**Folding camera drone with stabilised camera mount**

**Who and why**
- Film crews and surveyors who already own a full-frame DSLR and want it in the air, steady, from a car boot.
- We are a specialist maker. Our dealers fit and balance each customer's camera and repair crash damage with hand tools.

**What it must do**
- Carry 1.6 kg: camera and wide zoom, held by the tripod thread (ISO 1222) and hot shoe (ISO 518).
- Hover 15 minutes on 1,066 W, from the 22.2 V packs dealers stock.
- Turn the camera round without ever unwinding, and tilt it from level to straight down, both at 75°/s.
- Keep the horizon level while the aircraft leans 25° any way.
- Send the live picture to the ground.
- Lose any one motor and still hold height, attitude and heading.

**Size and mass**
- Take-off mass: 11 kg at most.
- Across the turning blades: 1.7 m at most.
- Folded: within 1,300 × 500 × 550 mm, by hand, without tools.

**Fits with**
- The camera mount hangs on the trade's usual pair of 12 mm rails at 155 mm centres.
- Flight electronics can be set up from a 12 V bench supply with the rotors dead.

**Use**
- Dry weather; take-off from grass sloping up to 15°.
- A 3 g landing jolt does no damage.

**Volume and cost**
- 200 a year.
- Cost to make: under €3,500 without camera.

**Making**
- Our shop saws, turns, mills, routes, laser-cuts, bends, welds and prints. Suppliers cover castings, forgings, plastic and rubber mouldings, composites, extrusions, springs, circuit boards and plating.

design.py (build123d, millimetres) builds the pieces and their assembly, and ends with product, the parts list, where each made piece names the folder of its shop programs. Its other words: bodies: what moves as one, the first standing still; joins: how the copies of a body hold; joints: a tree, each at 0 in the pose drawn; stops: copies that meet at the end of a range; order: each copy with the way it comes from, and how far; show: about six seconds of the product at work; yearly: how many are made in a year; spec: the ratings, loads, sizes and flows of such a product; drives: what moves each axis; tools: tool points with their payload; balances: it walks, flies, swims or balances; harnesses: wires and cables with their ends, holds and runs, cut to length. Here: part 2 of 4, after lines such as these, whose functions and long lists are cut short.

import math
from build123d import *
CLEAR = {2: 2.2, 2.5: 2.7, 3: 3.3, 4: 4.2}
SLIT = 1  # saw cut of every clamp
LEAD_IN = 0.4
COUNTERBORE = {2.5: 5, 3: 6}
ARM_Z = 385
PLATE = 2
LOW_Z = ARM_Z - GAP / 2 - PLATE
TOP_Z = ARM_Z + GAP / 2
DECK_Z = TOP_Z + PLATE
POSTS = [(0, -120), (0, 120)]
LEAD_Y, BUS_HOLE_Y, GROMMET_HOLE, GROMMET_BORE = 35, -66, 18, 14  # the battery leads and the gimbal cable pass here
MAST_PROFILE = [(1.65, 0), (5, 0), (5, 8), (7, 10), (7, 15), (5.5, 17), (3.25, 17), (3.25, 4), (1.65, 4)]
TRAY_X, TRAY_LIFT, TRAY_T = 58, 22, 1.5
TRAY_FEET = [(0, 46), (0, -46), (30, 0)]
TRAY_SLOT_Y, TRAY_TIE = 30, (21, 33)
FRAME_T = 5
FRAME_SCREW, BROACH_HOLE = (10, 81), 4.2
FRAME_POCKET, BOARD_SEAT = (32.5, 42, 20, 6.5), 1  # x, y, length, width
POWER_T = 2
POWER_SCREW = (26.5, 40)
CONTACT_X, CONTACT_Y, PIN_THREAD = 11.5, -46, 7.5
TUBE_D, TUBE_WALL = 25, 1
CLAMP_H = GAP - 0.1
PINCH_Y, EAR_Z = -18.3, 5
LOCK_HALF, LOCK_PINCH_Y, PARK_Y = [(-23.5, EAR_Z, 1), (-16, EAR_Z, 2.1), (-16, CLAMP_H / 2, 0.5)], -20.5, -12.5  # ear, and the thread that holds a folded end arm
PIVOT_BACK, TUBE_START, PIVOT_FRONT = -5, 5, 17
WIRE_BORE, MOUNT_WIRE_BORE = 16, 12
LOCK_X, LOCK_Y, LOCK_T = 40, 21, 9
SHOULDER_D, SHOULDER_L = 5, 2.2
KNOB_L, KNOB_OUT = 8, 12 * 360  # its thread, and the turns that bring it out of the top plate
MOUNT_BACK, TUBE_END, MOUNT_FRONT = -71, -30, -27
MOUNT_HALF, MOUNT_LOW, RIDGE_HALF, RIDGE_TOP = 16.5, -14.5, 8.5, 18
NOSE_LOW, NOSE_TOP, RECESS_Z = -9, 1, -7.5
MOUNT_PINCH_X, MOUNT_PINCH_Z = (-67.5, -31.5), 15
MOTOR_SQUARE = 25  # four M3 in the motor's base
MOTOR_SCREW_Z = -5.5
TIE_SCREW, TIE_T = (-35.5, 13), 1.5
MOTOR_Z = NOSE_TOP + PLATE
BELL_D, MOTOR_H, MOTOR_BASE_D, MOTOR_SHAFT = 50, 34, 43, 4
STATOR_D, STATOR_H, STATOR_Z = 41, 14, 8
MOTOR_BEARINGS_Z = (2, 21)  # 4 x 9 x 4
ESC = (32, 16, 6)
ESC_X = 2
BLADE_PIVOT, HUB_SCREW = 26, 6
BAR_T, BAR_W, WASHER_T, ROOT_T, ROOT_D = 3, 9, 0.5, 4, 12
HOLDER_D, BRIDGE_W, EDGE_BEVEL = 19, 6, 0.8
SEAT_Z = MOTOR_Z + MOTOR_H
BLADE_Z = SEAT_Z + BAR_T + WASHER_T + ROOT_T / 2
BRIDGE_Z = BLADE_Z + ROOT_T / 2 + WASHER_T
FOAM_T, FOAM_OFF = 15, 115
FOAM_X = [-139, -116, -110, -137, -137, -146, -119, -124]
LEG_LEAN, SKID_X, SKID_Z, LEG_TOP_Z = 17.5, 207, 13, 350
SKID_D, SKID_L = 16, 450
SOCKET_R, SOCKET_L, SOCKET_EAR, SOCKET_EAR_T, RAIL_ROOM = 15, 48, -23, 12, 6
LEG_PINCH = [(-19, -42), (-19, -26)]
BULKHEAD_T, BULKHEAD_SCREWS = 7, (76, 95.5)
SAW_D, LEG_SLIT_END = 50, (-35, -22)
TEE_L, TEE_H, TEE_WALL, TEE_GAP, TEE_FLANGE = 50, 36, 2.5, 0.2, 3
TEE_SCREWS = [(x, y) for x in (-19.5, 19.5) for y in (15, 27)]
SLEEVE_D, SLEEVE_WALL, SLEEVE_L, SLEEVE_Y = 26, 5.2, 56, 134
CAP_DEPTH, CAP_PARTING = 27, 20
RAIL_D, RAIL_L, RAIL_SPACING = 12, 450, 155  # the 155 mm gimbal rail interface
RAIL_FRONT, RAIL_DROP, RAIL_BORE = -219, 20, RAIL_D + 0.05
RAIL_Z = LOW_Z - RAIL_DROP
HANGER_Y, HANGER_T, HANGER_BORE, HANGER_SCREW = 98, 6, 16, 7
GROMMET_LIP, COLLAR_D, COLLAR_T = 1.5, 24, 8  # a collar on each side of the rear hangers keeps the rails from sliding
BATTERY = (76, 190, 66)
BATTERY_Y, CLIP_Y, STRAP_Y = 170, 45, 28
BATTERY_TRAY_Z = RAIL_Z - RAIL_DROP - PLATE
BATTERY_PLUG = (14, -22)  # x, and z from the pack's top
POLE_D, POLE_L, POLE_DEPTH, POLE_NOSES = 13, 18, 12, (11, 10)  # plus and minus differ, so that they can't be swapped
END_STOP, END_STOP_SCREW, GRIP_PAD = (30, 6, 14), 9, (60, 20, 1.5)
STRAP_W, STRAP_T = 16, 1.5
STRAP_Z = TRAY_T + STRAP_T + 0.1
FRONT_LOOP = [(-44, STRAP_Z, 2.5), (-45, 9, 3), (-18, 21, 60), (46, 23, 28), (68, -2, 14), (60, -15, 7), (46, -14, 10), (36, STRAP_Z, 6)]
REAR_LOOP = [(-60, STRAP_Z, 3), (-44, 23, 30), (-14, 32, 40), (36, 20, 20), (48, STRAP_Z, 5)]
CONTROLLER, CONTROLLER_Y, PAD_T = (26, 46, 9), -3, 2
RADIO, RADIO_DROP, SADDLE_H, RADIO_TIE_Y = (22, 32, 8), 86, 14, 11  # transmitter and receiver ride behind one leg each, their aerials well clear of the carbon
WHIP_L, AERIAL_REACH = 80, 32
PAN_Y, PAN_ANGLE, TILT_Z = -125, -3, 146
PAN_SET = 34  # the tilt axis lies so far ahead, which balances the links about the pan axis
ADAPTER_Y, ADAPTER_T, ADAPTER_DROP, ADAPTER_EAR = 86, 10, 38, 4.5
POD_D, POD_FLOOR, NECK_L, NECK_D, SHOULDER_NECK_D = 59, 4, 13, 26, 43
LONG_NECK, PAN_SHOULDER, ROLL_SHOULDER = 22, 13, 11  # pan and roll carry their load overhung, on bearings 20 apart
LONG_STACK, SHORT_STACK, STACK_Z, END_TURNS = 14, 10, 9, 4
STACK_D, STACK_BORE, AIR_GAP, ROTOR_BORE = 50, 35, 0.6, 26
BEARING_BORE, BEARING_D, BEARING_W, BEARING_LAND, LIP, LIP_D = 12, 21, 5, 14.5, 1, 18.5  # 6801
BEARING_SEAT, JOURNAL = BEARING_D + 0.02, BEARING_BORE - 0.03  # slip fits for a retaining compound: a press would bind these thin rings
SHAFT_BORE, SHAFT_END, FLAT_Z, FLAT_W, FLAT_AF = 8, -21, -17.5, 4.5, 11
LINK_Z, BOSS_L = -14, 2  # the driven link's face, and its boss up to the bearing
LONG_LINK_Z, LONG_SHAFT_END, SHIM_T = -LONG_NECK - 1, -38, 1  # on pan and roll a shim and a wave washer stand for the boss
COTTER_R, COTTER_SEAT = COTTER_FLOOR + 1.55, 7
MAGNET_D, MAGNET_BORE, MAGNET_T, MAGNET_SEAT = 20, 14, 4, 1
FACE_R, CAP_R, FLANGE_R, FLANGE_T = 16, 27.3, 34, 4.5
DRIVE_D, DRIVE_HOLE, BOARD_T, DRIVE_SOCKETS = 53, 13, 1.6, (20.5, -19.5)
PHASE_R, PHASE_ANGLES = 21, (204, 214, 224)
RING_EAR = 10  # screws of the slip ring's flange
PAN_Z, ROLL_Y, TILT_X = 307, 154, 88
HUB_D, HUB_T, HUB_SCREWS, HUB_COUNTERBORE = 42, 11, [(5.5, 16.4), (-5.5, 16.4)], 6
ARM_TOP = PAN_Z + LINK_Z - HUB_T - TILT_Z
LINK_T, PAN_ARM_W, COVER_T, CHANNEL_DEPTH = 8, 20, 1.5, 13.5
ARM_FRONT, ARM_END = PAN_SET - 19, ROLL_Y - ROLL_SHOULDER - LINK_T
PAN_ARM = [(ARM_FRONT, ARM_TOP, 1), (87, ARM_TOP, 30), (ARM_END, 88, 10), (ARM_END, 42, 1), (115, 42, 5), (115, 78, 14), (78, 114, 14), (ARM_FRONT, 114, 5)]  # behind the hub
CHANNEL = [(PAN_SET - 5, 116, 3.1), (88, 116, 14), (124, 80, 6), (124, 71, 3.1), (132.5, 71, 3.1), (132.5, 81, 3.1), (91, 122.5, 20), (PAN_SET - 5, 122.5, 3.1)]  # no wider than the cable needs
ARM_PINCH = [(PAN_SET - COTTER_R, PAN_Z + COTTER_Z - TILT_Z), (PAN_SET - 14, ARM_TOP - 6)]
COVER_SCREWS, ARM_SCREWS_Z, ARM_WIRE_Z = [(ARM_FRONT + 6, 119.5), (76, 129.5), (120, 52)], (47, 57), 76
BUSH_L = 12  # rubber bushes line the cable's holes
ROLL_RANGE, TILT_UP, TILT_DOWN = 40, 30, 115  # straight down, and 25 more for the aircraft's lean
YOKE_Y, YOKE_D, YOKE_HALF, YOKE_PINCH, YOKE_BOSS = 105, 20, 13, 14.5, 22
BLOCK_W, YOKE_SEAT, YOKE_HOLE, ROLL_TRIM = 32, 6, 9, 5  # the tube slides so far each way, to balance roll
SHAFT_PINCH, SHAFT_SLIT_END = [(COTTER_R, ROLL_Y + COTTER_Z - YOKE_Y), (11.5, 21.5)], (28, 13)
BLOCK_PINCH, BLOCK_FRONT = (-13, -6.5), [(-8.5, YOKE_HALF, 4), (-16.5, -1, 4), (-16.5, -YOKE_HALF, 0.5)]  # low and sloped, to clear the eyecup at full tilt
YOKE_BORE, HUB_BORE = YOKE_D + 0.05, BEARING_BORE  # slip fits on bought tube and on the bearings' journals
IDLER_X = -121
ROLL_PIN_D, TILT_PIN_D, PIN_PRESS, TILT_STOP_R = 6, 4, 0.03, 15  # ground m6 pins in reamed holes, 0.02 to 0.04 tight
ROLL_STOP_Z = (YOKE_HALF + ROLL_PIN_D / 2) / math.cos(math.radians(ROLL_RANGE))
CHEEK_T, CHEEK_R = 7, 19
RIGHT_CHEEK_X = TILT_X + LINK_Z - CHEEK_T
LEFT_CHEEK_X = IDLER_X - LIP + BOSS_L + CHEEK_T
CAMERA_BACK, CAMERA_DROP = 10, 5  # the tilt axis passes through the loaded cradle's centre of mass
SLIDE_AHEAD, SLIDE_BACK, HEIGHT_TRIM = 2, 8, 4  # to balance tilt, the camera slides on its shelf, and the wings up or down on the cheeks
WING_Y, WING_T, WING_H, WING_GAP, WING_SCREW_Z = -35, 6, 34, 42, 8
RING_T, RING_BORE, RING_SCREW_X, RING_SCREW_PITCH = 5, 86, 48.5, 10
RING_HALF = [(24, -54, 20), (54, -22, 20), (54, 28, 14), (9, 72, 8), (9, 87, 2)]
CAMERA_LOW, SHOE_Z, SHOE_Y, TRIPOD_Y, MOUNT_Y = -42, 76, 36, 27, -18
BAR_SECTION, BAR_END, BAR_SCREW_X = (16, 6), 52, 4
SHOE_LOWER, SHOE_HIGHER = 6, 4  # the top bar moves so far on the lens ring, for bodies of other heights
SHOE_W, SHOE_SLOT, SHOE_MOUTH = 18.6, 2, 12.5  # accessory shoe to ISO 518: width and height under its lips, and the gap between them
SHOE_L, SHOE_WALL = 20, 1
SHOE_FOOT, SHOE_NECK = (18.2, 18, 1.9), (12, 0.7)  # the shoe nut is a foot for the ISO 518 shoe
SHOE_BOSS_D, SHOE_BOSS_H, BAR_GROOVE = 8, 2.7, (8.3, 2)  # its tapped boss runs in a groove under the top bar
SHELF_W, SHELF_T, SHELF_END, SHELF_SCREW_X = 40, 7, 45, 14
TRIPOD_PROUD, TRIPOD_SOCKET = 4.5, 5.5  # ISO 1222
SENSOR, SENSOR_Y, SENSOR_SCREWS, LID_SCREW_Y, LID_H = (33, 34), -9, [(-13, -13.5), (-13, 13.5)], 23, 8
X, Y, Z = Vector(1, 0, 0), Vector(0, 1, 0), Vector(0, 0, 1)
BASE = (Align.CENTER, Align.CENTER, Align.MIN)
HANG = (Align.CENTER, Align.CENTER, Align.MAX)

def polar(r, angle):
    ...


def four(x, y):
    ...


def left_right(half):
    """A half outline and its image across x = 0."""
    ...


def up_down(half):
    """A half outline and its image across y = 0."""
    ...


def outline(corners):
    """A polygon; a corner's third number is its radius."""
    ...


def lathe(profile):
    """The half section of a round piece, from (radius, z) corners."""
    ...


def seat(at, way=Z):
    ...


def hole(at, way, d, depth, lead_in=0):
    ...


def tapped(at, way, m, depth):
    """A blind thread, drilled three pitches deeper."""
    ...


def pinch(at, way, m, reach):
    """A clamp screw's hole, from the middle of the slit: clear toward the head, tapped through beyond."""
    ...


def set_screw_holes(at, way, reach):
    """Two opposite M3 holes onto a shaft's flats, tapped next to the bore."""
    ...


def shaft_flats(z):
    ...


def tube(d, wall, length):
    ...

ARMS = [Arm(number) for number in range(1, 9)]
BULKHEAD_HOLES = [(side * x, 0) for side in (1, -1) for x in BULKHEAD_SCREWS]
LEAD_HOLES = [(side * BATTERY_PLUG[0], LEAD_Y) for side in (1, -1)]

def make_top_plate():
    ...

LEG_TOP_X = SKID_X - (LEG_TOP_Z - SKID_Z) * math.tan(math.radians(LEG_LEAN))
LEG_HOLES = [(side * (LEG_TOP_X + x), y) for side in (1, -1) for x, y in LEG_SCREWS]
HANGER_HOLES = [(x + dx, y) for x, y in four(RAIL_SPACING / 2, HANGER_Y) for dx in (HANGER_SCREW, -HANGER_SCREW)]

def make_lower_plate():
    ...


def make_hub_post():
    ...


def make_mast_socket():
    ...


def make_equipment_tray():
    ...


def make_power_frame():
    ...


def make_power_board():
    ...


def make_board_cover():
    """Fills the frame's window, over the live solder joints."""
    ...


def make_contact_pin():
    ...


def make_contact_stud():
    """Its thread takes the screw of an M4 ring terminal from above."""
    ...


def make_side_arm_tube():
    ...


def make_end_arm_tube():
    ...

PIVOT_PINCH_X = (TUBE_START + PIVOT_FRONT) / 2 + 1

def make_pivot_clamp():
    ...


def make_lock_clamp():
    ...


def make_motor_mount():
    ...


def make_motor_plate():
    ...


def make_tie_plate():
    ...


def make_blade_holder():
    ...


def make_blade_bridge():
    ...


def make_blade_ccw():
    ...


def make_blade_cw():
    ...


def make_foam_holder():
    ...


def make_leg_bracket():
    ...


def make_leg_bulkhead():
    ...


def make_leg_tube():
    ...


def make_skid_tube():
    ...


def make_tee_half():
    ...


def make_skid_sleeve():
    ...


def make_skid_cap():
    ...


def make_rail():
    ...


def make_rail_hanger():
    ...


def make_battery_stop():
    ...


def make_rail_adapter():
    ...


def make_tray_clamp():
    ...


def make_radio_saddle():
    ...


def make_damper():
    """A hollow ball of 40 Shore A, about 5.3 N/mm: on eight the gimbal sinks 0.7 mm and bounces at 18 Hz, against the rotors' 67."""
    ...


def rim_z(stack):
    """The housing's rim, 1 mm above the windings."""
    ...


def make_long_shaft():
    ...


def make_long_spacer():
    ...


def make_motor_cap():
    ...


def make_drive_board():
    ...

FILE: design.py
def make_pan_arm():
    with BuildPart() as arm:
        extrude(Plane.YZ * outline(PAN_ARM), PAN_ARM_W / 2, both=True)
        extrude(Plane.YZ.offset(PAN_ARM_W / 2) * outline(CHANNEL), -CHANNEL_DEPTH, mode=Mode.SUBTRACT)
        hole((0, PAN_SET, ARM_TOP), -Z, HUB_BORE, 30, LEAD_IN)
        with Locations((0, PAN_SET, ARM_TOP)):
            Box(SLIT, PAN_SET - ARM_FRONT, 30, align=(Align.CENTER, Align.MAX, Align.MAX), mode=Mode.SUBTRACT)
        for y, z in ARM_PINCH:
            pinch((0, y, z), -X, 3, PAN_ARM_W / 2)
            hole((-COTTER_SEAT, y, z), -X, COUNTERBORE[3], PAN_ARM_W / 2)
        hole((0, ARM_END, ARM_WIRE_Z), -Y, SHAFT_BORE, 5)
        for x, y in HUB_SCREWS:
            tapped((x, PAN_SET + y, ARM_TOP), -Z, 2.5, 6.5)
        for z in ARM_SCREWS_Z:
            tapped((0, ARM_END, z), -Y, 3, 9)
        for y, z in COVER_SCREWS:
            tapped((PAN_ARM_W / 2, y, z), -X, 2.5, 6)
    return arm.part


def make_pan_arm_cover():
    with BuildPart() as cover:
        extrude(outline(PAN_ARM), COVER_T)
        for x, y in COVER_SCREWS:
            hole((x, y, 0), Z, CLEAR[2.5], COVER_T)
    return cover.part


def motor_seat():
    """Pilot and face screws of a gimbal motor, in a link whose face z = 0 carries the housing."""
    hole((0, 0, 0), -Z, NECK_D, LINK_T, LEAD_IN)
    for angle in range(45, 360, 90):
        hole((*polar(FACE_R, angle), 0), -Z, CLEAR[2.5], LINK_T)


def eye_link(eye_r, half, length, corner):
    """A round eye with a straight shank along x."""
    with BuildSketch() as link:
        Circle(eye_r)
        Rectangle(length, 2 * half, align=(Align.MIN, Align.CENTER))
        fillet(link.vertices().filter_by(lambda v: 0 < v.X < eye_r), 20)
        if corner:
            fillet(link.vertices().group_by(Axis.X)[-1], corner)
    return link.sketch


def make_roll_mount():
    with BuildPart() as mount:
        extrude(eye_link(20, PAN_ARM_W / 2, ARM_WIRE_Z + 8, 4), -LINK_T)
        motor_seat()
        hole((ROLL_STOP_Z, 0, 0), -Z, ROLL_PIN_D - PIN_PRESS, LINK_T)
        hole((ARM_WIRE_Z, 0, 0), -Z, SHAFT_BORE, LINK_T, LEAD_IN)
        for x in ARM_SCREWS_Z:
            hole((x, 0, 0), -Z, CLEAR[3], LINK_T)
    return mount.part


def make_yoke_block():
    back = ROLL_Y + LONG_LINK_Z - YOKE_Y
    with BuildPart() as block:
        extrude(Plane.YZ * outline(BLOCK_FRONT + [(back, -YOKE_HALF), (back, YOKE_HALF)]), BLOCK_W / 2, both=True)
        hole((BLOCK_W / 2, 0, 0), -X, YOKE_BORE, BLOCK_W, LEAD_IN)
        hole((0, back, 0), -Y, HUB_BORE, back - 2, LEAD_IN)
        with BuildSketch():
            with Locations((SHAFT_SLIT_END[0], SHAFT_SLIT_END[1] + back / 2)):
                SlotCenterToCenter(back, SAW_D, rotation=90)
        extrude(amount=SLIT / 2, both=True, mode=Mode.SUBTRACT)
        for x, y in SHAFT_PINCH:
            hole((x, y, 0), -Z, CLEAR[3], YOKE_HALF)
            hole((x, y, -COTTER_SEAT), -Z, COUNTERBORE[3], YOKE_HALF)
            tapped((x, y, 0), Z, 3, 10)
        with Locations((0, *BLOCK_PINCH)):
            Box(BLOCK_W, 16, SLIT, mode=Mode.SUBTRACT)
        hole((0, *BLOCK_PINCH), -Z, CLEAR[3], YOKE_HALF)
        tapped((0, *BLOCK_PINCH), Z, 3, 6.5)
    return block.part


def yoke_arm(eye_r):
    """A side arm of the yoke: x runs back from the tilt axis, and z = 0 is its outer face."""
    with BuildPart() as arm:
        extrude(eye_link(eye_r, YOKE_HALF, YOKE_Y, 0), -LINK_T)
        extrude(outline(up_down([(YOKE_Y - YOKE_HALF, YOKE_HALF, 12), (YOKE_Y + 19, YOKE_HALF, 1)])), -YOKE_BOSS)
        with BuildSketch(Plane.XY.offset(-2)):  # lightening pocket in the inner face
            with Locations((55, 0)):
                RectangleRounded(62, 20, 6)
        extrude(amount=-LINK_T, mode=Mode.SUBTRACT)
        hole((YOKE_Y, 0, -YOKE_BOSS), Z, YOKE_BORE, YOKE_BOSS, LEAD_IN)
        with Locations((YOKE_Y + YOKE_PINCH, 0, 0)):
            Box(12, SLIT, YOKE_BOSS, align=HANG, mode=Mode.SUBTRACT)
        pinch((YOKE_Y + YOKE_PINCH, 0, -YOKE_BOSS / 2), Y, 3, YOKE_HALF)
        hole((YOKE_Y + YOKE_PINCH, YOKE_SEAT, -YOKE_BOSS / 2), Y, COUNTERBORE[3], YOKE_HALF)
    return arm.part


def make_tilt_arm():
    with BuildPart() as arm:
        add(yoke_arm(20))
        motor_seat()
    return arm.part


TILT_STOP = polar(TILT_STOP_R, (TILT_UP - TILT_DOWN) / 2)


def make_idler_arm():
    with BuildPart() as arm:
        add(yoke_arm(17.5))
        hole((0, 0, 0), -Z, BEARING_SEAT, LINK_T - LIP, LEAD_IN)
        hole((0, 0, 0), -Z, LIP_D, LINK_T)
        hole((*TILT_STOP, 0), -Z, TILT_PIN_D - PIN_PRESS, LINK_T)
        with BuildSketch(Plane.XY.offset(-LINK_T)):  # the heads of the cheek's screws swing through here
            Circle(29)
            Circle(20, mode=Mode.SUBTRACT)
        extrude(amount=1, mode=Mode.SUBTRACT)
    return arm.part


YOKE_LEFT = IDLER_X - LINK_T


def make_yoke_tube():
    with BuildPart() as part:
        add(tube(YOKE_D, TUBE_WALL, TILT_X - YOKE_LEFT))
        with BuildSketch(Plane.YZ):  # the cable comes in from the roll shaft
            with Locations((0, -YOKE_LEFT)):
                SlotCenterToCenter(2 * ROLL_TRIM, YOKE_HOLE, rotation=90)
        extrude(amount=YOKE_D, mode=Mode.SUBTRACT)
    return part.part


IDLER_SHANK = BEARING_W + BOSS_L + CHEEK_T


def make_idler_pin():
    r = JOURNAL / 2
    with BuildPart() as pin:
        revolve(lathe([(0, -IDLER_SHANK), (r - 0.5, -IDLER_SHANK), (r, 0.5 - IDLER_SHANK), (r, 0), (BEARING_LAND / 2, 0), (BEARING_LAND / 2, 3), (13, 3), (13.5, 3.5),
                       (13.5, 5), (12.7, 5), (12.7, 7), (13.5, 7), (13.5, 10.5), (12, 12), (0, 12)]), Axis.Z)
        shaft_flats(CHEEK_T / 2 - IDLER_SHANK)
    return pin.part


def make_cheek():
    swing, front = TILT_UP + TILT_DOWN - 1, WING_Y + CAMERA_BACK
    with BuildPart() as cheek:
        with BuildSketch() as plan:
            Circle(CHEEK_R)
            Rectangle(2 - front, 2 * CHEEK_R, align=(Align.MAX, Align.CENTER))
            fillet(plan.vertices().group_by(Axis.X)[0], 2)
            with BuildLine(mode=Mode.PRIVATE):
                track = CenterArc((0, 0), TILT_STOP_R, -swing / 2, swing)
            SlotArc(track, TILT_PIN_D + 0.4, mode=Mode.SUBTRACT)  # the tilt stop's pin runs here
            with Locations((-13.5, 0)):
                RectangleRounded(7, 24, 3, mode=Mode.SUBTRACT)
            with Locations(up_down([(front + WING_T / 2, WING_SCREW_Z)])):
                SlotCenterToCenter(2 * HEIGHT_TRIM, CLEAR[3], rotation=90, mode=Mode.SUBTRACT)
        extrude(amount=CHEEK_T)
        Cylinder(BEARING_LAND / 2, CHEEK_T + BOSS_L, align=BASE)
        hole((0, 0, CHEEK_T + BOSS_L), -Z, HUB_BORE, CHEEK_T + BOSS_L, 0.3)
        set_screw_holes((0, 0, CHEEK_T / 2), Y, CHEEK_R)
    return cheek.part


def wing(length, axis_y):
    """A plate from beside the lens (x = 0) out to a cheek, whose screws lie evenly about axis_y."""
    with BuildPart() as part:
        extrude(outline(up_down([(0, WING_H / 2, 2), (length, WING_H / 2)])), WING_T / 2, both=True)
        for k in (-1, 0, 1):
            hole((RING_SCREW_X - WING_GAP, k * RING_SCREW_PITCH, -WING_T / 2), Z, 2.5, WING_T)
        for y in (WING_SCREW_Z, -WING_SCREW_Z):
            tapped((length, axis_y + y, 0), -X, 3, 7)
    return part.part


def make_long_wing():
    return wing(-LEFT_CHEEK_X - WING_GAP, -CAMERA_DROP)


def make_short_wing():
    return wing(RIGHT_CHEEK_X - WING_GAP, CAMERA_DROP)


RING_WING_HOLES = [(side * RING_SCREW_X, k * RING_SCREW_PITCH) for side in (1, -1) for k in (-1, 0, 1)]
RING_BAR_HOLES = [(side * x, z) for x, z in ((SHELF_SCREW_X, CAMERA_LOW - SHELF_T / 2), (BAR_SCREW_X, SHOE_Z + BAR_SECTION[1] / 2)) for side in (1, -1)]


def make_lens_ring():
    with BuildPart() as ring:
        extrude(outline(left_right(RING_HALF)), RING_T)
        chamfer(ring.edges().group_by(Axis.Z)[-1], EDGE_BEVEL)
        with BuildSketch():
            Circle(RING_BORE / 2)
            with Locations(RING_WING_HOLES):
                Circle(CLEAR[2.5] / 2)
            with Locations([(x, z + (SHOE_HIGHER - SHOE_LOWER) / 2) for x, z in RING_BAR_HOLES[2:]]):
                SlotCenterToCenter(SHOE_HIGHER + SHOE_LOWER, CLEAR[3], rotation=90)
            with Locations(RING_BAR_HOLES[:2]):
                Circle(CLEAR[3] / 2)
            with Locations((0, 66)):
                SlotOverall(8, 3.4, rotation=90)
        extrude(amount=RING_T, mode=Mode.SUBTRACT)
    return ring.part


def balance_slot(y, width):
    SlotCenterPoint((0, y + (SLIDE_BACK - SLIDE_AHEAD) / 2), (0, y + SLIDE_BACK), width)


def make_top_bar():
    w, t = BAR_SECTION
    with BuildPart() as bar:
        extrude(outline(left_right([(w / 2, WING_Y), (w / 2, BAR_END, 4)])), t)
        extrude(Plane.XY.offset(t - 2) * outline(left_right([(5.5, WING_Y + 12, 4.5), (5.5, BAR_END - 3, 4.5)])), 2, mode=Mode.SUBTRACT)
        with BuildSketch():
            balance_slot(SHOE_Y, CLEAR[4])
        extrude(amount=t, mode=Mode.SUBTRACT)
        with BuildSketch():  # open at the back, so that the camera slides out with its shoe nut
            SlotCenterPoint((0, BAR_END), (0, SHOE_Y - SLIDE_AHEAD), BAR_GROOVE[0])
        extrude(amount=BAR_GROOVE[1], mode=Mode.SUBTRACT)
        for x in (BAR_SCREW_X, -BAR_SCREW_X):
            tapped((x, WING_Y, t / 2), Y, 3, 7)
    return bar.part


def make_shoe_nut():
    """Slides into the hot shoe; its screw clamps the shoe's lips between the foot's top, z = 0, and the top bar."""
    w, l, t = SHOE_FOOT
    with BuildPart() as nut:
        with BuildSketch():
            RectangleRounded(w, l, 2)
        extrude(amount=-t)
        Box(SHOE_NECK[0], l, SHOE_NECK[1], align=BASE)
        Cylinder(SHOE_BOSS_D / 2, SHOE_BOSS_H, align=BASE)
        chamfer(nut.edges().group_by(Axis.Z)[-1], LEAD_IN)
        hole((0, 0, -t), Z, 4, t + SHOE_BOSS_H)
    return nut.part


def make_camera_shelf():
    with BuildPart() as shelf:
        extrude(outline(left_right([(SHELF_W / 2, WING_Y), (SHELF_W / 2, SHELF_END, 10)])), SHELF_T)
        with BuildSketch():
            balance_slot(TRIPOD_Y, 6.6)  # for the 1/4-20 UNC tripod screw
            with Locations((2.5, SENSOR_Y)):
                RectangleRounded(23, 26, 4.5)
        extrude(amount=SHELF_T, mode=Mode.SUBTRACT)
        for x in (SHELF_SCREW_X, -SHELF_SCREW_X):
            tapped((x, WING_Y, SHELF_T / 2), Y, 3, 7)
        for x, y in SENSOR_SCREWS + [(0, LID_SCREW_Y), (0, -LID_SCREW_Y)]:
            hole((-x, SENSOR_Y + y, 0), Z, 2, SHELF_T)
    return shelf.part


def make_sensor_board():
    with BuildPart() as board:
        Box(*SENSOR, BOARD_T, align=BASE)
        for x, y in SENSOR_SCREWS:
            hole((x, y, 0), Z, CLEAR[2], BOARD_T)
    return board.part


def make_sensor_cover():
    w, l = SENSOR
    with BuildPart() as cover:
        with BuildSketch():
            RectangleRounded(w + 4, l + 4, 2)
        extrude(amount=LID_H)
        fillet(cover.edges().group_by(Axis.Z)[-1], 1)
        with BuildSketch():
            SlotCenterToCenter(2 * LID_SCREW_Y, 5.6, rotation=90)
        extrude(amount=BOARD_T)
        Box(w + 1, l + 1, LID_H - 1.5, align=BASE, mode=Mode.SUBTRACT)
        with Locations((-w / 2, 0, 0)):
            Box(6, 19, LID_H - 2, align=BASE, mode=Mode.SUBTRACT)  # both plugs
        for y in (LID_SCREW_Y, -LID_SCREW_Y):
            hole((0, y, 0), Z, 2.4, BOARD_T)
    return cover.part


# ---- Bought units
def make_motor_base():
    low, high = MOTOR_BEARINGS_Z
    with BuildPart() as base:
        revolve(lathe([(4.5, 0), (MOTOR_BASE_D / 2 - 1, 0), (MOTOR_BASE_D / 2, 1), (MOTOR_BASE_D / 2, 4.5), (7, 4.5), (7, high + 4), (4.5, high + 4), (4.5, high), (3.5, high), (3.5, low + 4), (4.5, low + 4)]), Axis.Z)
        for x, y in four(MOTOR_SQUARE / 2, MOTOR_SQUARE / 2):
            hole((x, y, 0), Z, 3, 4.5)
    return base.part


def make_motor_stator():
    with BuildPart() as stator:
        revolve(lathe([(7, STATOR_Z), (11, STATOR_Z), (12, STATOR_Z - 2), (18, STATOR_Z - 2), (19, STATOR_Z), (STATOR_D / 2, STATOR_Z), (STATOR_D / 2, STATOR_Z + STATOR_H),
                       (19, STATOR_Z + STATOR_H), (18, STATOR_Z + STATOR_H + 2), (12, STATOR_Z + STATOR_H + 2), (11, STATOR_Z + STATOR_H), (7, STATOR_Z + STATOR_H)]), Axis.Z)
        with PolarLocations(16.5, 24):
            Box(10, 0.8, MOTOR_H, align=BASE, mode=Mode.SUBTRACT)  # between the coils
    return stator.part


def make_motor_bell():
    r = BELL_D / 2
    ribs = [p for z in (10, 13, 16, 19) for p in ((r, z - 0.5), (r - 0.5, z), (r, z + 0.5))]
    with BuildPart() as bell:
        revolve(lathe([(STATOR_D / 2 + 0.3, 7), (r, 7), *ribs, (r, 23), (r - 1.5, 24), (10, 31), (9.5, MOTOR_H), (0, MOTOR_H), (0, 25.1), (3, 25.1), (3, 28), (11, 28), (STATOR_D / 2 + 0.3, 23.5)]), Axis.Z)
        window = outline([(11.5, -3, 1), (20.5, -8.5, 1.5), (22.8, 0, 12), (20.5, 8.5, 1.5), (11.5, 3, 1)])
        for angle in range(0, 360, 60):
            extrude(Pos(0, 0, 22.5) * Rot(0, 0, angle + 25) * window, 10, mode=Mode.SUBTRACT)
        revolve(lathe([(0, 0.5), (3.2, 0.5), (3.2, 1.9), (1.98, 1.9), (1.98, MOTOR_H + 2.5), (0, MOTOR_H + 2.5)]), Axis.Z)  # shaft with its washer and clip
        for x in (HUB_SCREW, -HUB_SCREW):
            hole((x, 0, MOTOR_H), -Z, 3, 6)
    return bell.part


def case(size, corner, sockets=()):
    """A boxed electronic unit; a socket is (place, way out, width, height, depth)."""
    with BuildPart() as unit:
        with BuildSketch():
            RectangleRounded(size[0], size[1], corner)
        extrude(amount=size[2])
        chamfer(unit.edges().group_by(Axis.Z)[-1], corner / 3)
        for at, out, width, height, depth in sockets:
            with Locations(Plane(at, x_dir=Y if abs(out.X) else X, z_dir=out)):
                Box(width, height, depth, align=HANG, mode=Mode.SUBTRACT)
    return unit.part


def gh_socket(at, out, pins):
    return at, out, 1.25 * pins + 1.5, 4.4, 3.2  # JST GH


OUTPUTS = [(math.copysign(5 if arm.end else 8, arm.pivot[0]), math.copysign(17 if arm.end else 5, arm.pivot[1]), CONTROLLER[2]) for arm in ARMS]
PORTS = {"power": ((0, -6, CONTROLLER[2]), Z, 3), "radio": ((-6, -CONTROLLER[1] / 2, 4), -Y, 3), "gimbal": ((6, -CONTROLLER[1] / 2, 4), -Y, 2),
         "satellite": ((0, CONTROLLER[1] / 2, 4), Y, 6)}  # free, for a satellite receiver with compass on the mast
RECEIVER_PORT, TRANSMITTER_PORT = (((0, -RADIO[1] / 2, 4), -Y, pins) for pins in (3, 4))


def make_flight_controller():
    return case(CONTROLLER, 2, [gh_socket(at, Z, 2) for at in OUTPUTS] + [gh_socket(*port) for port in PORTS.values()])


def make_receiver():
    with BuildPart() as receiver:
        add(case(RADIO, 1.5, [gh_socket(*RECEIVER_PORT)]))
        for side in (1, -1):  # two whips, square to each other
            with Locations(seat((0, 2 * side, RADIO[2] - 2), (0, side, 1))):
                Cylinder(1.5, WHIP_L, align=BASE)
    return receiver.part


def make_video_transmitter():
    with BuildPart() as transmitter:
        add(case(RADIO, 1.5, [gh_socket(*TRANSMITTER_PORT)]))
        with Locations([(x, 0, RADIO[2]) for x in (-8.5, -5.5, 5.5, 8.5)]):
            Box(1.5, RADIO[1], 4, align=HANG, mode=Mode.SUBTRACT)  # cooling fins
        with Locations((0, 0, RADIO[2])):
            Cylinder(4, 10, align=BASE)  # SMA joint
            Cylinder(2.5, AERIAL_REACH + 3, align=BASE)
        with Locations(seat((0, 0, RADIO[2] + AERIAL_REACH), Y)):
            Cylinder(2, AERIAL_REACH, align=BASE)
        with Locations(seat((0, AERIAL_REACH, RADIO[2] + AERIAL_REACH), Y)):
            Cylinder(8, 14, align=BASE)
    return transmitter.part


def make_radio_tie():
    top = SADDLE_H + RADIO[2]
    with BuildPart() as tie:
        for grow, mode in ((1, Mode.ADD), (0, Mode.SUBTRACT)):
            r = TUBE_D / 2 + grow
            with BuildSketch(Plane.XZ):
                Circle(r)
                add(outline(left_right([(r, 0), (RADIO[0] / 2 + grow, top + grow, 0.5 + grow)])))
            extrude(amount=1.8, both=True, mode=mode)
        with Locations((7, 0, top)):
            Box(5, 6, 4, align=BASE)
    return tie.part


def make_battery():
    w, l, h = BATTERY
    with BuildPart() as pack:
        Box(w, l, h, align=HANG)
        fillet(pack.edges(), 4)
        for side, nose in zip((1, -1), POLE_NOSES):
            hole((side * BATTERY_PLUG[0], -l / 2, BATTERY_PLUG[1]), Y, nose, POLE_DEPTH + 0.5)
    return pack.part


def pole_plug(nose):
    with BuildPart() as plug:
        revolve(lathe([(0, -POLE_DEPTH), (nose / 2 - 0.5, -POLE_DEPTH), (nose / 2, 0.5 - POLE_DEPTH), (nose / 2, 0), (POLE_D / 2, 0), (POLE_D / 2, POLE_L, 1.5), (0, POLE_L)]), Axis.Z)
    return plug.part


def make_battery_strap():
    w, _, h = BATTERY
    with BuildPart() as strap:
        for grow, mode in ((STRAP_T, Mode.ADD), (0, Mode.SUBTRACT)):
            extrude(Plane.XZ * outline(left_right([(w / 2 + grow, -GRIP_PAD[2] - h - grow, 4 + grow), (w / 2 + grow, PLATE + grow, 0.8 + grow)])), STRAP_W / 2, both=True, mode=mode)
    return strap.part


def make_rail_collar():
    with BuildPart() as collar:
        add(tube(COLLAR_D, (COLLAR_D - RAIL_D) / 2, COLLAR_T))
        Box(COLLAR_D, SLIT, COLLAR_T, align=(Align.MIN, Align.CENTER, Align.MIN), mode=Mode.SUBTRACT)
        hole((9, -3, COLLAR_T / 2), -Y, COUNTERBORE[2.5], COLLAR_D)
        with Locations(seat((9, -3, COLLAR_T / 2), -Y)):  # its own screw
            Cylinder(2.25, 2.5, align=BASE)
            Cylinder(1.25, 8, align=HANG)
    return collar.part


def loose_strap(loop):
    """An empty strap, threaded through two slots of its tray and closed in a slack loop."""
    x = TRAY_TIE[0] - STRAP_T / 2
    with BuildPart() as strap:
        with BuildSketch(Plane.XZ):
            add(inside := outline(loop + left_right([(x, STRAP_Z, 1.8), (x, 0, 0.4)])))
            offset(amount=STRAP_T)
            add(inside, mode=Mode.SUBTRACT)
        extrude(amount=STRAP_W / 2, both=True)
    return strap.part


def grommet(panel_hole, panel, bore, lip):
    with BuildPart() as part:
        revolve(lathe(up_down([(panel_hole / 2, panel / 2), (panel_hole / 2 + lip, panel / 2), (panel_hole / 2 + lip, panel / 2 + GROMMET_LIP, 1), (bore / 2, panel / 2 + GROMMET_LIP, 0.5)])), Axis.Z)
    return part.part


def gimbal_stack(stack):
    with BuildPart() as part:
        with BuildSketch():
            Circle(STACK_D / 2)
            Circle(STACK_BORE / 2, mode=Mode.SUBTRACT)
            with PolarLocations(STACK_BORE / 2, 18):
                Rectangle(2.4, 1.2, mode=Mode.SUBTRACT)
        extrude(amount=stack)
        chamfer(part.edges().sort_by(SortBy.LENGTH)[-2:], 0.4)
    return part.part


def gimbal_windings(stack):
    inner, outer = STACK_BORE / 2 + 1.3, STACK_D / 2 - 1.6
    with BuildPart() as part:
        for z, way in ((0, -1), (stack, 1)):
            revolve(lathe([(inner, z), (outer, z), (outer, z + way * END_TURNS, 1.5), (inner, z + way * END_TURNS, 1.5)]), Axis.Z)
        with Locations([(*polar(PHASE_R, angle), stack + END_TURNS) for angle in PHASE_ANGLES]):
            Cylinder(0.45, 3.4, align=BASE)  # phase leads, soldered into the drive board
    return part.part


def gimbal_rotor(stack):
    r = STACK_BORE / 2 - AIR_GAP
    with BuildPart() as part:
        with BuildSketch():
            Circle(r)
            with PolarLocations(r, 20):
                Rectangle(4, 0.5, mode=Mode.SUBTRACT)  # between the magnets
        extrude(amount=stack + 4)
        hole((0, 0, 0), Z, ROTOR_BORE, stack + 4, LEAD_IN)
    return part.part


def bearing_ring(bore, outside):
    with BuildPart() as ring:
        add(tube(outside, (outside - bore) / 2, BEARING_W))
        chamfer(ring.edges().filter_by(GeomType.CIRCLE).filter_by(lambda e: round(2 * e.radius, 2) in (BEARING_BORE, BEARING_D)), 0.3)
    return ring.part


WAVE_WASHER_ID, WAVE_WASHER_OD, WAVE_WASHER_T, WAVE_WASHER_HIGH = 12.2, 14.8, 0.2, BOSS_L - SHIM_T  # 1.6 high when free


def make_wave_washer():
    wave = (WAVE_WASHER_HIGH - WAVE_WASHER_T) / 2
    rims = [Edge.make_spline([(*polar(d / 2, a), wave + polar(wave, 3 * a)[0]) for a in range(0, 360, 10)], periodic=True) for d in (WAVE_WASHER_ID, WAVE_WASHER_OD)]
    with BuildPart() as washer:
        extrude(Face.make_surface_from_curves(*rims), WAVE_WASHER_T, dir=Z)
    return washer.part


SLIP_D, SLIP_BODY, SLIP_ROTOR, SLIP_FLANGE = 12.5, 15, 3, 3.4


def make_slip_ring_stator():
    with BuildPart() as capsule:
        Cylinder(SLIP_D / 2, SLIP_BODY, align=HANG)
        with BuildSketch():
            Circle(SLIP_D / 2)
            SlotCenterToCenter(2 * RING_EAR, 5, rotation=90)
        extrude(amount=SLIP_FLANGE)
        hole((0, 0, -SLIP_BODY), Z, 6.1, 2)
        hole((0, 0, 2 - SLIP_BODY), Z, 8.1, SLIP_BODY - 4)
        for y in (RING_EAR, -RING_EAR):
            hole((0, y, 0), Z, 2, SLIP_FLANGE)
    return capsule.part


def make_slip_ring_rotor():
    with BuildPart() as rotor:
        revolve(lathe([(0, -SLIP_BODY - SLIP_ROTOR), (3, -SLIP_BODY - SLIP_ROTOR), (3, 2.05 - SLIP_BODY), (4, 2.05 - SLIP_BODY), (4, -2.05), (0, -2.05)]), Axis.Z)
    return rotor.part


def rod(d, length):
    with BuildPart() as part:
        Cylinder(d / 2, length, align=BASE)
        chamfer(part.edges().filter_by(GeomType.CIRCLE), 0.3)
    return part.part


CAMERA_SIDE, BAYONET_TURN = 62, 60
CAMERA_JACK, PLUG_BOOT = (CAMERA_SIDE, 33, -14), (4.5, 0, -15)


def bayonet(play):
    """The EF mount: a 54 mm throat with three lugs."""
    with BuildSketch() as section:
        with PolarLocations(27, 3):
            Rectangle(10, 16 + 4 * play)
        Circle(27 + play, mode=Mode.INTERSECT)
        Circle(25.5 + play)
    return section.sketch

def make_camera_body():
    """About the lens axis, looking along -y."""
    with BuildPart() as camera:
        extrude(Plane.XZ.offset(-50) * outline([(-96, CAMERA_LOW, 8), (CAMERA_SIDE, CAMERA_LOW, 8), (CAMERA_SIDE, 48, 14), (-30, 52, 60), (-96, 45, 20)]), 50)
        fillet(camera.edges().filter_by(Axis.Y, reverse=True), 6)
        with BuildPart() as grip:
            extrude(Plane.YZ.offset(-95) * outline([(-27, CAMERA_LOW + 0.5), (25, CAMERA_LOW + 0.5), (25, 44), (0, 44), (-27, 31)]), 36)
            fillet(grip.edges(), 11)
        for z, w, front, back, r in ((30, 84, -16, 48, 14), (52, 70, -17, 51, 14), (66, 52, -10, 52, 13), (73, 32, 4, 49, 9)):  # prism housing
            with BuildSketch(Plane.XY.offset(z)):
                with Locations((0, (front + back) / 2)):
                    RectangleRounded(w, back - front, r)
        loft()
        with Locations(seat((0, 8, 0), -Y)):
            Cone(41, 36, 8 - MOUNT_Y, align=BASE)  # lens mount
        with Locations((0, SHOE_Y, SHOE_Z)):
            Box(SHOE_W + 2 * SHOE_WALL, SHOE_L, 6, align=HANG)
        with Locations((0, SHOE_Y + SHOE_WALL, SHOE_Z - SHOE_WALL)):  # open at the back, with a stop at the front
            Box(SHOE_W, SHOE_L, SHOE_SLOT, align=HANG, mode=Mode.SUBTRACT)
            Box(SHOE_MOUTH, SHOE_L, SHOE_WALL, align=BASE, mode=Mode.SUBTRACT)
        with Locations((45, 27, 45)):
            Cylinder(12, 14, align=BASE)  # mode dial
            Cylinder(3.5, 15.5, align=BASE)
        with BuildSketch(Plane.XY.offset(42)):
            with Locations((-59, 31)):
                RectangleRounded(44, 22, 3)  # top display
        extrude(amount=10)
        with Locations(seat((-76, -13, 35), (0, -0.45, 0.9))):
            Cylinder(5, 4, align=BASE)  # shutter button
        with Locations((-74, 5, 40)):
            Cylinder(9, 5, rotation=(90, 0, 0))  # main dial
        with BuildSketch(Plane.XZ.offset(-45)):
            with Locations((0, 56)):
                RectangleRounded(36, 22, 6)  # eyecup
        extrude(amount=-13)
        with BuildSketch(Plane.XZ.offset(-49)):
            with Locations((0, -4)):
                RectangleRounded(76, 54, 2)  # monitor
            with Locations((-58, -10)):
                Circle(14)
        extrude(amount=-2)
        hole((0, MOUNT_Y + 2.9, 0), Y, 55, 5)
        extrude(Plane.XZ.offset(-MOUNT_Y) * Rot(0, 0, BAYONET_TURN) * bayonet(0.1), -3, mode=Mode.SUBTRACT)
        hole((0, TRIPOD_Y, CAMERA_LOW), Z, 6.35, TRIPOD_SOCKET)  # 1/4-20 UNC
        hole(CAMERA_JACK, -X, 3.5, 14.5)
    return camera.part


def make_video_plug():
    """An angled 3.5 mm jack plug."""
    with BuildPart() as plug:
        revolve(outline([(-14, 0), (-13, 1.75), (0, 1.75), (0, 4), (9, 4, 2), (9, 0)]), Axis.X)
        with Locations((PLUG_BOOT[0], 0, 0)):
            Cone(1.8, 3, -PLUG_BOOT[2], align=HANG)
    return plug.part


LENS_L = 97


def make_lens():
    with BuildPart() as lens:
        extrude(Plane.XY.offset(-3) * bayonet(0), -3)
        revolve(lathe([(0, -6), (25.5, -6), (25.5, 0), (35, 0), (38, 6), (38, 26), (40, 27), (40, 41), (39, 42), (39, 54), (41, 56), (41, 76), (40, 77), (41, 82), (43.5, 85), (43.5, 91), (44.5, 92),
                       (44.5, LENS_L), (41, LENS_L), (41, LENS_L - 3), (27, LENS_L - 6), (27, LENS_L - 11.35), (28, LENS_L - 12), (28, LENS_L - 14), (0, LENS_L - 14)]), Axis.Z)
        for r, z, length in ((40, 34, 12), (41, 66, 18)):  # ribs of the zoom and focus rings
            with Locations((0, 0, z)):
                with PolarLocations(r, 36, 5):
                    Box(1.2, 2, length, mode=Mode.SUBTRACT)
    return lens.part


def make_front_glass():
    with BuildPart() as glass:
        with BuildSketch(Plane.XZ):
            with BuildLine():
                Polyline((0, 10), (0, 0), (28, 0), (28, 2))
                TangentArc((0, 10), (28, 2), tangent=(1, 0))
            make_face()
        revolve(axis=Axis.Z)
    return glass.part


# ---- Standard fasteners
def hex_socket(z, af, depth):
    with BuildSketch(Plane.XY.offset(z)) as key:
        RegularPolygon(af / 2, 6, major_radius=False)
    extrude(key.sketch, -depth, mode=Mode.SUBTRACT)


def shank(m, length):
    return [(0, -length), (0.38 * m, -length), (m / 2, 0.12 * m - length), (m / 2, 0)]


def cap_screw(m, length):
    d, af = {2: (3.8, 1.5), 2.5: (4.5, 2), 3: (5.5, 2.5)}[m]
    with BuildPart() as screw:
        revolve(lathe(shank(m, length) + [(d / 2, 0), (d / 2, 0.9 * m), (0.45 * d, m), (0, m)]), Axis.Z)
        hex_socket(m, af, 0.55 * m)
    return screw.part


def button_screw(m, length):
    d, k, af = {2.5: (4.7, 1.4, 1.5), 3: (5.7, 1.65, 2), 4: (7.6, 2.2, 2.5), 6.35: (11, 3.4, 4)}[m]
    with BuildPart() as screw:
        revolve(lathe(shank(m, length) + [(d / 2, 0), (d / 2, 0.15 * k), (0.45 * d, 0.4 * k), (0.22 * d, k), (0, k)]), Axis.Z)
        hex_socket(k, af, 0.6 * k)
    return screw.part


def make_set_screw():
    with BuildPart() as screw:
        revolve(lathe(shank(3, 6) + [(0, 0)]), Axis.Z)
        hex_socket(0, 1.5, 2)
    return screw.part


def make_shoulder_screw():
    r = SHOULDER_D / 2 - 0.03
    with BuildPart() as screw:
        revolve(lathe(shank(4, 6) + [(r, 0), (r, SHOULDER_L), (4.5, SHOULDER_L), (4.5, SHOULDER_L + 1.4), (4, SHOULDER_L + 2), (0, SHOULDER_L + 2)]), Axis.Z)
        hex_socket(SHOULDER_L + 2, 2.5, 1.8)
    return screw.part


def make_lock_knob():
    with BuildPart() as knob:
        extrude(Plane.XZ * outline(left_right([(4, 2.5), (9.5, 9.5, 2), (9, 13.4, 2)])), 2, both=True)
        fillet(knob.edges().filter_by(Axis.Y, reverse=True), 0.8)
        revolve(lathe(shank(4, KNOB_L) + [(4.5, 0), (4.5, 5), (3, 12), (0, 12)]), Axis.Z)
    return knob.part


def make_lock_nut():
    with BuildPart() as nut:
        with BuildSketch():
            RegularPolygon(2.75, 6, major_radius=False)
        extrude(amount=2.4)
        Cylinder(2.5, 4, align=BASE)
        hole((0, 0, 0), Z, 3, 4)
    return nut.part


def make_broaching_nut():
    """Its knurled shank cuts its own seat in the laminate."""
    r = BROACH_HOLE / 2 + 0.04
    with BuildPart() as nut:
        revolve(lathe([(1.5, -1.5), (r, -1.5), (r, 0), (2.8, 0), (2.8, 1.5), (1.5, 1.5)]), Axis.Z)
    return nut.part


# ---- Places
FLIP = Rot(180, 0, 0)
SIDES = [Rot(0, 0, 0), Rot(0, 0, 180)]  # right, left
POWER_AT = Pos(0, 0, DECK_Z + BOARD_SEAT) * Rot(0, 180, 0)  # parts face down into the hub
TRAYS = [side * Pos(TRAY_X, 0, DECK_Z + TRAY_LIFT) for side in SIDES]
KNOB_TURNS = [0, 0, 80, 60, 35, 60, 70, 100]
LEGS = [side * Pos(LEG_TOP_X, 0, LEG_TOP_Z) * Rot(0, -LEG_LEAN, 0) for side in SIDES]
TEES = [side * Pos(SKID_X, 0, SKID_Z) * Rot(0, -LEG_LEAN, 0) * Plane.YZ.location for side in SIDES]
SKID_ENDS = [side * seat((SKID_X, 0, SKID_Z), way) for side in SIDES for way in (Y, -Y)]
RAIL_XS = (RAIL_SPACING / 2, -RAIL_SPACING / 2)
HANGERS = [Pos(x, y, RAIL_Z) * Rot(90, 0, 0) for x in RAIL_XS for y in (-HANGER_Y, HANGER_Y)]
COLLARS = [place * Rot(0, turn, 0) * Pos(0, 0, HANGER_T / 2 + GROMMET_LIP) for place in HANGERS[1::2] for turn in (0, 180)]
ADAPTERS, TRAY_CLAMPS = ([Pos(x, middle + y, RAIL_Z) * side * Rot(90, 0, 0) for x, side in zip(RAIL_XS, SIDES) for y in (half, -half)] for middle, half in ((PAN_Y, ADAPTER_Y), (BATTERY_Y, CLIP_Y)))
BATTERY_AT = Pos(0, BATTERY_Y, BATTERY_TRAY_Z)
PACK_AT = BATTERY_AT * Pos(0, 0, -GRIP_PAD[2])
POLES = [PACK_AT * seat((side * BATTERY_PLUG[0], -BATTERY[1] / 2, BATTERY_PLUG[1]), -Y) for side in (1, -1)]
CONTROLLER_AT = Pos(0, CONTROLLER_Y, LOW_Z + PLATE + PAD_T)
SADDLES = [leg * Plane((0, 0, -RADIO_DROP), x_dir=X * side, z_dir=Y * side).location for leg, side in zip(LEGS, (1, -1))]
VIDEO_AT, RECEIVER_AT = (place * Pos(0, 0, SADDLE_H) for place in SADDLES)
GIMBAL = Pos(0, PAN_Y, TILT_Z) * Rot(0, 0, PAN_ANGLE) * Pos(0, -PAN_SET, 0)
PAN = Pos(0, PAN_Y, PAN_Z) * Rot(0, 0, 90)
ROLL = GIMBAL * Plane((0, ROLL_Y, 0), x_dir=Z, z_dir=Y).location
TILT = GIMBAL * Plane((TILT_X, 0, 0), x_dir=Y, z_dir=X).location
IDLER = GIMBAL * Plane((YOKE_LEFT, 0, 0), x_dir=Y, z_dir=-X).location
PODS = [PAN, ROLL, TILT]
STACKS = [LONG_STACK, LONG_STACK, SHORT_STACK]
SHAFTS = [PAN * Rot(0, 0, PAN_ANGLE - 180), ROLL * Rot(0, 0, 90), TILT * Rot(0, 0, 90)]
HUB_AT, ROLL_MOUNT = PAN * Rot(0, 0, PAN_ANGLE - 90) * Pos(0, 0, LINK_Z), ROLL * Pos(0, 0, -ROLL_SHOULDER)
RIMS = [pod * Pos(0, 0, rim_z(stack)) for pod, stack in zip(PODS, STACKS)]
BEARINGS = [pod * Pos(0, 0, z) for pod, neck in zip(PODS, (LONG_NECK, LONG_NECK, NECK_L)) for z in (LIP - neck, POD_FLOOR - BEARING_W)] + [IDLER * Pos(0, 0, LIP - LINK_T)]
IDLER_PIN = BEARINGS[-1] * Pos(0, 0, BEARING_W) * Rot(0, 0, 90)
FLATS = [SHAFTS[2] * Pos(0, 0, FLAT_Z), IDLER_PIN * Pos(0, 0, CHEEK_T / 2 - IDLER_SHANK)]
CHEEKS = [GIMBAL * Plane((x, 0, 0), x_dir=Y, z_dir=way).location for x, way in ((RIGHT_CHEEK_X, X), (LEFT_CHEEK_X, -X))]
BUSHES = [GIMBAL * seat(at, way) for at, way in (((0, PAN_SET, PAN_Z + LONG_SHAFT_END - TILT_Z - 0.3), Z), ((0, ARM_END + LINK_T + 1, ARM_WIRE_Z), -Y),
                                                 ((0, YOKE_Y + YOKE_D / 2 - 2, 0), Y), ((RIGHT_CHEEK_X - 0.5, 0, 0), X))]
CAMERA = GIMBAL * Pos(0, CAMERA_BACK, -CAMERA_DROP)
RING = CAMERA * Pos(0, WING_Y, 0) * Rot(90, 0, 0)
LENS = CAMERA * Pos(0, MOUNT_Y, 0) * Rot(90, 0, 0)
SHELF = CAMERA * Pos(0, 0, CAMERA_LOW - SHELF_T)
SENSOR_AT = SHELF * Pos(0, SENSOR_Y, 0) * Rot(0, 180, 0)

if __name__ == "__main__":
    m2x5, m2x6, m2x12 = (cap_screw(2, length) for length in (5, 6, 12))
    m25x10, m25x12, m25x16 = (cap_screw(2.5, length) for length in (10, 12, 16))
    m3x10, m3x12, m3x16 = (cap_screw(3, length) for length in (10, 12, 16))
    b25x6, b25x10, b4x6, b4x8 = button_screw(2.5, 6), button_screw(2.5, 10), button_screw(4, 6), button_screw(4, 8)
    b3x6, b3x8, b3x10, b3x12, b3x16 = (button_screw(3, length) for length in (6, 8, 10, 12, 16))
    nut, washer, shoulder_screw, knob, set_screw = make_lock_nut(), tube(7, 1.9, WASHER_T), make_shoulder_screw(), make_lock_knob(), make_set_screw()
    post, bulkhead, broaching_nut, tray, spacer = make_hub_post(), make_leg_bulkhead(), make_broaching_nut(), make_equipment_tray(), tube(6, 1.5, TRAY_LIFT)
    pivot_grommet, mount_grommet = grommet(WIRE_BORE, TUBE_START - PIVOT_BACK, 6.2, 0.8), grommet(MOUNT_WIRE_BORE, MOUNT_FRONT - TUBE_END, 9, 0.8)
    plate_grommet, bush = grommet(GROMMET_HOLE, PLATE, GROMMET_BORE, 2), tube(SHAFT_BORE + 0.3, 1, BUSH_L)
    side_tube, end_tube, pivot_clamp, lock_clamp = make_side_arm_tube(), make_end_arm_tube(), make_pivot_clamp(), make_lock_clamp()
    mount, motor_plate, tie_plate, esc = make_motor_mount(), make_motor_plate(), make_tie_plate(), case(ESC, 2)
    base, stator, bell, motor_bearing = make_motor_base(), make_motor_stator(), make_motor_bell(), tube(9, 2.5, 4)
    holder, bridge, blade_ccw, blade_cw, foam = make_blade_holder(), make_blade_bridge(), make_blade_ccw(), make_blade_cw(), make_foam_holder()
    bracket, leg, skid, tee, sleeve, skid_cap = make_leg_bracket(), make_leg_tube(), make_skid_tube(), make_tee_half(), make_skid_sleeve(), make_skid_cap()
    rail, hanger, rail_grommet, adapter = make_rail(), make_rail_hanger(), grommet(HANGER_BORE, HANGER_T, RAIL_D - 0.5, 0.8), make_rail_adapter()
    tray_clamp, collar, end_stop, grip_pad = make_tray_clamp(), make_rail_collar(), make_battery_stop(), case(GRIP_PAD, 1)
    strap, saddle, radio_tie, damper, cheek = make_battery_strap(), make_radio_saddle(), make_radio_tie(), make_damper(), make_cheek()
    long_shaft, long_stack, long_windings, long_rotor = make_long_shaft(), gimbal_stack(LONG_STACK), gimbal_windings(LONG_STACK), gimbal_rotor(LONG_STACK)
    inner_ring, outer_ring, long_spacer = bearing_ring(BEARING_BORE, 14.9), bearing_ring(15.3, BEARING_D), make_long_spacer()
    shim, wave_washer = tube(18, 2.95, SHIM_T), make_wave_washer()
    magnet, drive_board, motor_cap = tube(MAGNET_D, (MAGNET_D - MAGNET_BORE) / 2, MAGNET_T), make_drive_board(), make_motor_cap()

    assembly = Compound(children=[
        Pos(0, 0, LOW_Z) * make_lower_plate(),  # Lower plate-1
        Pos(0, 0, TOP_Z) * make_top_plate(),  # Top plate-1
        *[Pos(x, y, LOW_Z + PLATE) * post for x, y in POSTS],  # Hub post
        *[Pos(x, y, LOW_Z) * FLIP * b3x8 for x, y in POSTS],  # Post screw
        *[Pos(x, y, DECK_Z) * b3x8 for x, y in POSTS[:1]],  # Post screw
        Pos(*POSTS[1], DECK_Z) * make_mast_socket(),  # Mast socket-1
        Pos(*POSTS[1], DECK_Z + MAST_PROFILE[-1][1]) * m3x12,  # Mast screw-1
        Pos(0, 0, DECK_Z) * make_power_frame(),  # Power frame-1
        *[Pos(x, y, DECK_Z + FRAME_T) * m3x10 for x, y in four(*FRAME_SCREW)],  # Frame screw
        *[Pos(x, y, TOP_Z) * FLIP * broaching_nut for x, y in four(*FRAME_SCREW)],  # Frame nut
        POWER_AT * make_power_board(),  # Power board-1
        Pos(0, 0, DECK_Z + BOARD_SEAT) * make_board_cover(),  # Board cover-1
        *[POWER_AT * Pos(x, y, POWER_T) * b25x6 for x, y in four(*POWER_SCREW)],  # Power board screw
        Pos(CONTACT_X, CONTACT_Y, DECK_Z + BOARD_SEAT) * make_contact_pin(),  # Contact pin-1
        Pos(-CONTACT_X, CONTACT_Y, DECK_Z + BOARD_SEAT) * make_contact_stud(),  # Contact stud-1
        *[POWER_AT * Pos(x, CONTACT_Y, POWER_T) * b4x8 for x in (-CONTACT_X, CONTACT_X)],  # Contact screw
        *[place * tray for place in TRAYS],  # Equipment tray
        *[place * Pos(x, y, -TRAY_LIFT) * spacer for place in TRAYS for x, y in TRAY_FEET],  # Tray spacer
        *[place * Pos(x, y, -TRAY_LIFT - PLATE) * FLIP * b3x8 for place in TRAYS for x, y in TRAY_FEET],  # Tray screw
        *[place * Pos(x, y, TRAY_T) * b3x8 for place in TRAYS for x, y in TRAY_FEET],  # Tray screw
        TRAYS[0] * Pos(0, -TRAY_TIE[1], 0) * loose_strap(FRONT_LOOP),  # Front tray strap-1
        TRAYS[0] * Pos(0, TRAY_TIE[1], 0) * loose_strap(REAR_LOOP),  # Rear tray strap-1
        CONTROLLER_AT * Pos(0, 0, -PAD_T) * case((25, 40, PAD_T), 1),  # Controller pad-1
        CONTROLLER_AT * make_flight_controller(),  # Flight controller-1
        *[place * saddle for place in SADDLES],  # Radio saddle
        *[place * Pos(0, y, 0) * radio_tie for place in SADDLES for y in (RADIO_TIE_Y, -RADIO_TIE_Y)],  # Radio tie
        RECEIVER_AT * make_receiver(),  # Receiver-1
        VIDEO_AT * make_video_transmitter(),  # Video transmitter-1
        Pos(0, BUS_HOLE_Y, LOW_Z + PLATE / 2) * plate_grommet,  # Cable grommet-1
        *[Pos(x, y, LOW_Z + PLATE / 2) * plate_grommet for x, y in LEAD_HOLES],  # Lead grommet

        *[arm.root * seat((TUBE_START, 0, 0), X) * end_tube for arm in ARMS if arm.end],  # End arm tube
        *[arm.root * seat((TUBE_START, 0, 0), X) * side_tube for arm in ARMS if not arm.end],  # Side arm tube
        *[arm.clamps * pivot_clamp for arm in ARMS],  # Pivot clamp
        *[arm.root * seat((0, 0, 0), X) * pivot_grommet for arm in ARMS],  # Pivot grommet
        *[arm.clamps * Pos(LOCK_X, 0, 0) * lock_clamp for arm in ARMS],  # Lock clamp
        *[arm.clamps * Pos(x, y, EAR_Z) * m25x10 for arm in ARMS for x, y in ((PIVOT_PINCH_X, PINCH_Y), (LOCK_X, LOCK_PINCH_Y))],  # Root pinch screw
        *[Pos(*arm.pivot, ARM_Z) * turn * Pos(0, 0, CLAMP_H / 2) * shoulder_screw for arm in ARMS for turn in (FLIP, Rot())],  # Pivot screw
        *[Pos(*arm.lock, ARM_Z - CLAMP_H / 2) * FLIP * shoulder_screw for arm in ARMS],  # Guide screw
        *[Pos(*arm.lock, DECK_Z) * Rot(0, 0, turn) * knob for arm, turn in zip(ARMS, KNOB_TURNS)],  # Lock knob
        *[arm.tip * mount for arm in ARMS[:2]],  # Front motor mount
        *[arm.tip * mount for arm in ARMS[2:]],  # Motor mount
        *[arm.tip * seat(((TUBE_END + MOUNT_FRONT) / 2, 0, 0), X) * mount_grommet for arm in ARMS],  # Mount grommet
        *[arm.tip * seat((x, RIDGE_HALF - 0.5, MOUNT_PINCH_Z), Y) * m25x16 for arm in ARMS for x in MOUNT_PINCH_X],  # Mount pinch screw
        *[arm.tip * Pos(ESC_X, 0, RECESS_Z) * esc for arm in ARMS],  # Speed controller
        *[arm.tip * Pos(0, 0, NOSE_TOP) * motor_plate for arm in ARMS],  # Motor plate
        *[arm.tip * Pos(0, 0, MOUNT_LOW - TIE_T) * tie_plate for arm in ARMS],  # Tie plate
        *[arm.tip * Pos(TIE_SCREW[0], side * TIE_SCREW[1], MOUNT_LOW - TIE_T) * FLIP * b25x6 for arm in ARMS for side in (1, -1)],  # Tie plate screw
        *[arm.tip * Pos(0, 0, MOTOR_Z) * base for arm in ARMS],  # Motor base
        *[arm.tip * Pos(0, 0, MOTOR_Z) * stator for arm in ARMS],  # Motor stator
        *[arm.tip * Pos(0, 0, MOTOR_Z + z) * motor_bearing for arm in ARMS for z in MOTOR_BEARINGS_Z],  # Motor bearing
        *[arm.tip * Pos(0, 0, MOTOR_Z) * bell for arm in ARMS],  # Motor bell
        *[arm.tip * Pos(x, y, MOTOR_SCREW_Z) * FLIP * m3x12 for arm in ARMS for x, y in four(MOTOR_SQUARE / 2, MOTOR_SQUARE / 2)],  # Motor screw
        *[arm.tip * Pos(0, 0, SEAT_Z) * holder for arm in ARMS[:2]],  # Front blade holder
        *[arm.tip * Pos(0, 0, SEAT_Z) * holder for arm in ARMS[2:]],  # Blade holder
        *[arm.tip * Pos(x, 0, SEAT_Z + BAR_T) * b3x8 for arm in ARMS for x in (HUB_SCREW, -HUB_SCREW)],  # Holder screw
        *[arm.tip * Pos(0, 0, BRIDGE_Z) * bridge for arm in ARMS[:2]],  # Front blade bridge
        *[arm.tip * Pos(0, 0, BRIDGE_Z) * bridge for arm in ARMS[2:]],  # Blade bridge
        *[place * blade_ccw for arm in ARMS if arm.spin > 0 for place in arm.blades],  # Propeller blade CCW
        *[place * blade_cw for arm in ARMS if arm.spin < 0 for place in arm.blades],  # Propeller blade CW
        *[place * Pos(0, 0, z) * washer for arm in ARMS for z in (-ROOT_T / 2 - WASHER_T, ROOT_T / 2) for place in arm.blades],  # Blade washer
        *[place * Pos(0, 0, BRIDGE_Z + BAR_T - BLADE_Z) * b3x16 for arm in ARMS for place in arm.blades],  # Blade screw
        *[place * Pos(0, 0, SEAT_Z - BLADE_Z) * FLIP * nut for arm in ARMS for place in arm.blades],  # Blade nut
        *[arm.tip * Plane.YZ.offset(x - FOAM_T / 2).location * foam for arm, x in zip(ARMS, FOAM_X)],  # Foam holder

        *[place * bracket for place in LEGS],  # Leg bracket
        *[side * Pos(0, 0, LOW_Z + PLATE) * bulkhead for side in SIDES],  # Leg bulkhead
        *[Pos(x, y, LOW_Z + PLATE + BULKHEAD_T) * m3x16 for x, y in LEG_HOLES],  # Bracket screw
        *[Pos(x, y, DECK_Z) * b3x8 for x, y in BULKHEAD_HOLES],  # Bulkhead screw
        *[place * seat((x, 0.5 - SOCKET_EAR_T / 2, z), -Y) * m3x12 for place in LEGS for x, z in LEG_PINCH],  # Leg pinch screw
        *[place * FLIP * leg for place in LEGS],  # Leg tube
        *[place * Pos(0, 0, -SKID_L / 2) * skid for place in SKID_ENDS[::2]],  # Skid tube
        *[place * Rot(0, turn, 0) * tee for place in TEES for turn in (0, 180)],  # Tee half
        *[place * Pos(x, y, TEE_FLANGE) * b3x12 for place in TEES for x, y in TEE_SCREWS],  # Tee screw
        *[place * Pos(x, y, -TEE_FLANGE) * FLIP * nut for place in TEES for x, y in TEE_SCREWS],  # Tee nut
        *[place * Pos(0, 0, SLEEVE_Y - SLEEVE_L / 2) * sleeve for place in SKID_ENDS],  # Skid sleeve
        *[place * Pos(0, 0, SKID_L / 2 - CAP_DEPTH) * skid_cap for place in SKID_ENDS],  # Skid cap

        *[seat((x, RAIL_FRONT, RAIL_Z), Y) * rail for x in RAIL_XS],  # Rail
        *[place * hanger for place in HANGERS],  # Rail hanger
        *[place * rail_grommet for place in HANGERS],  # Rail grommet
        *[place * collar for place in COLLARS],  # Rail collar
        *[place * tray_clamp for place in TRAY_CLAMPS],  # Tray clamp
        *[Pos(x, y, LOW_Z + PLATE) * b3x8 for x, y in HANGER_HOLES],  # Hanger screw
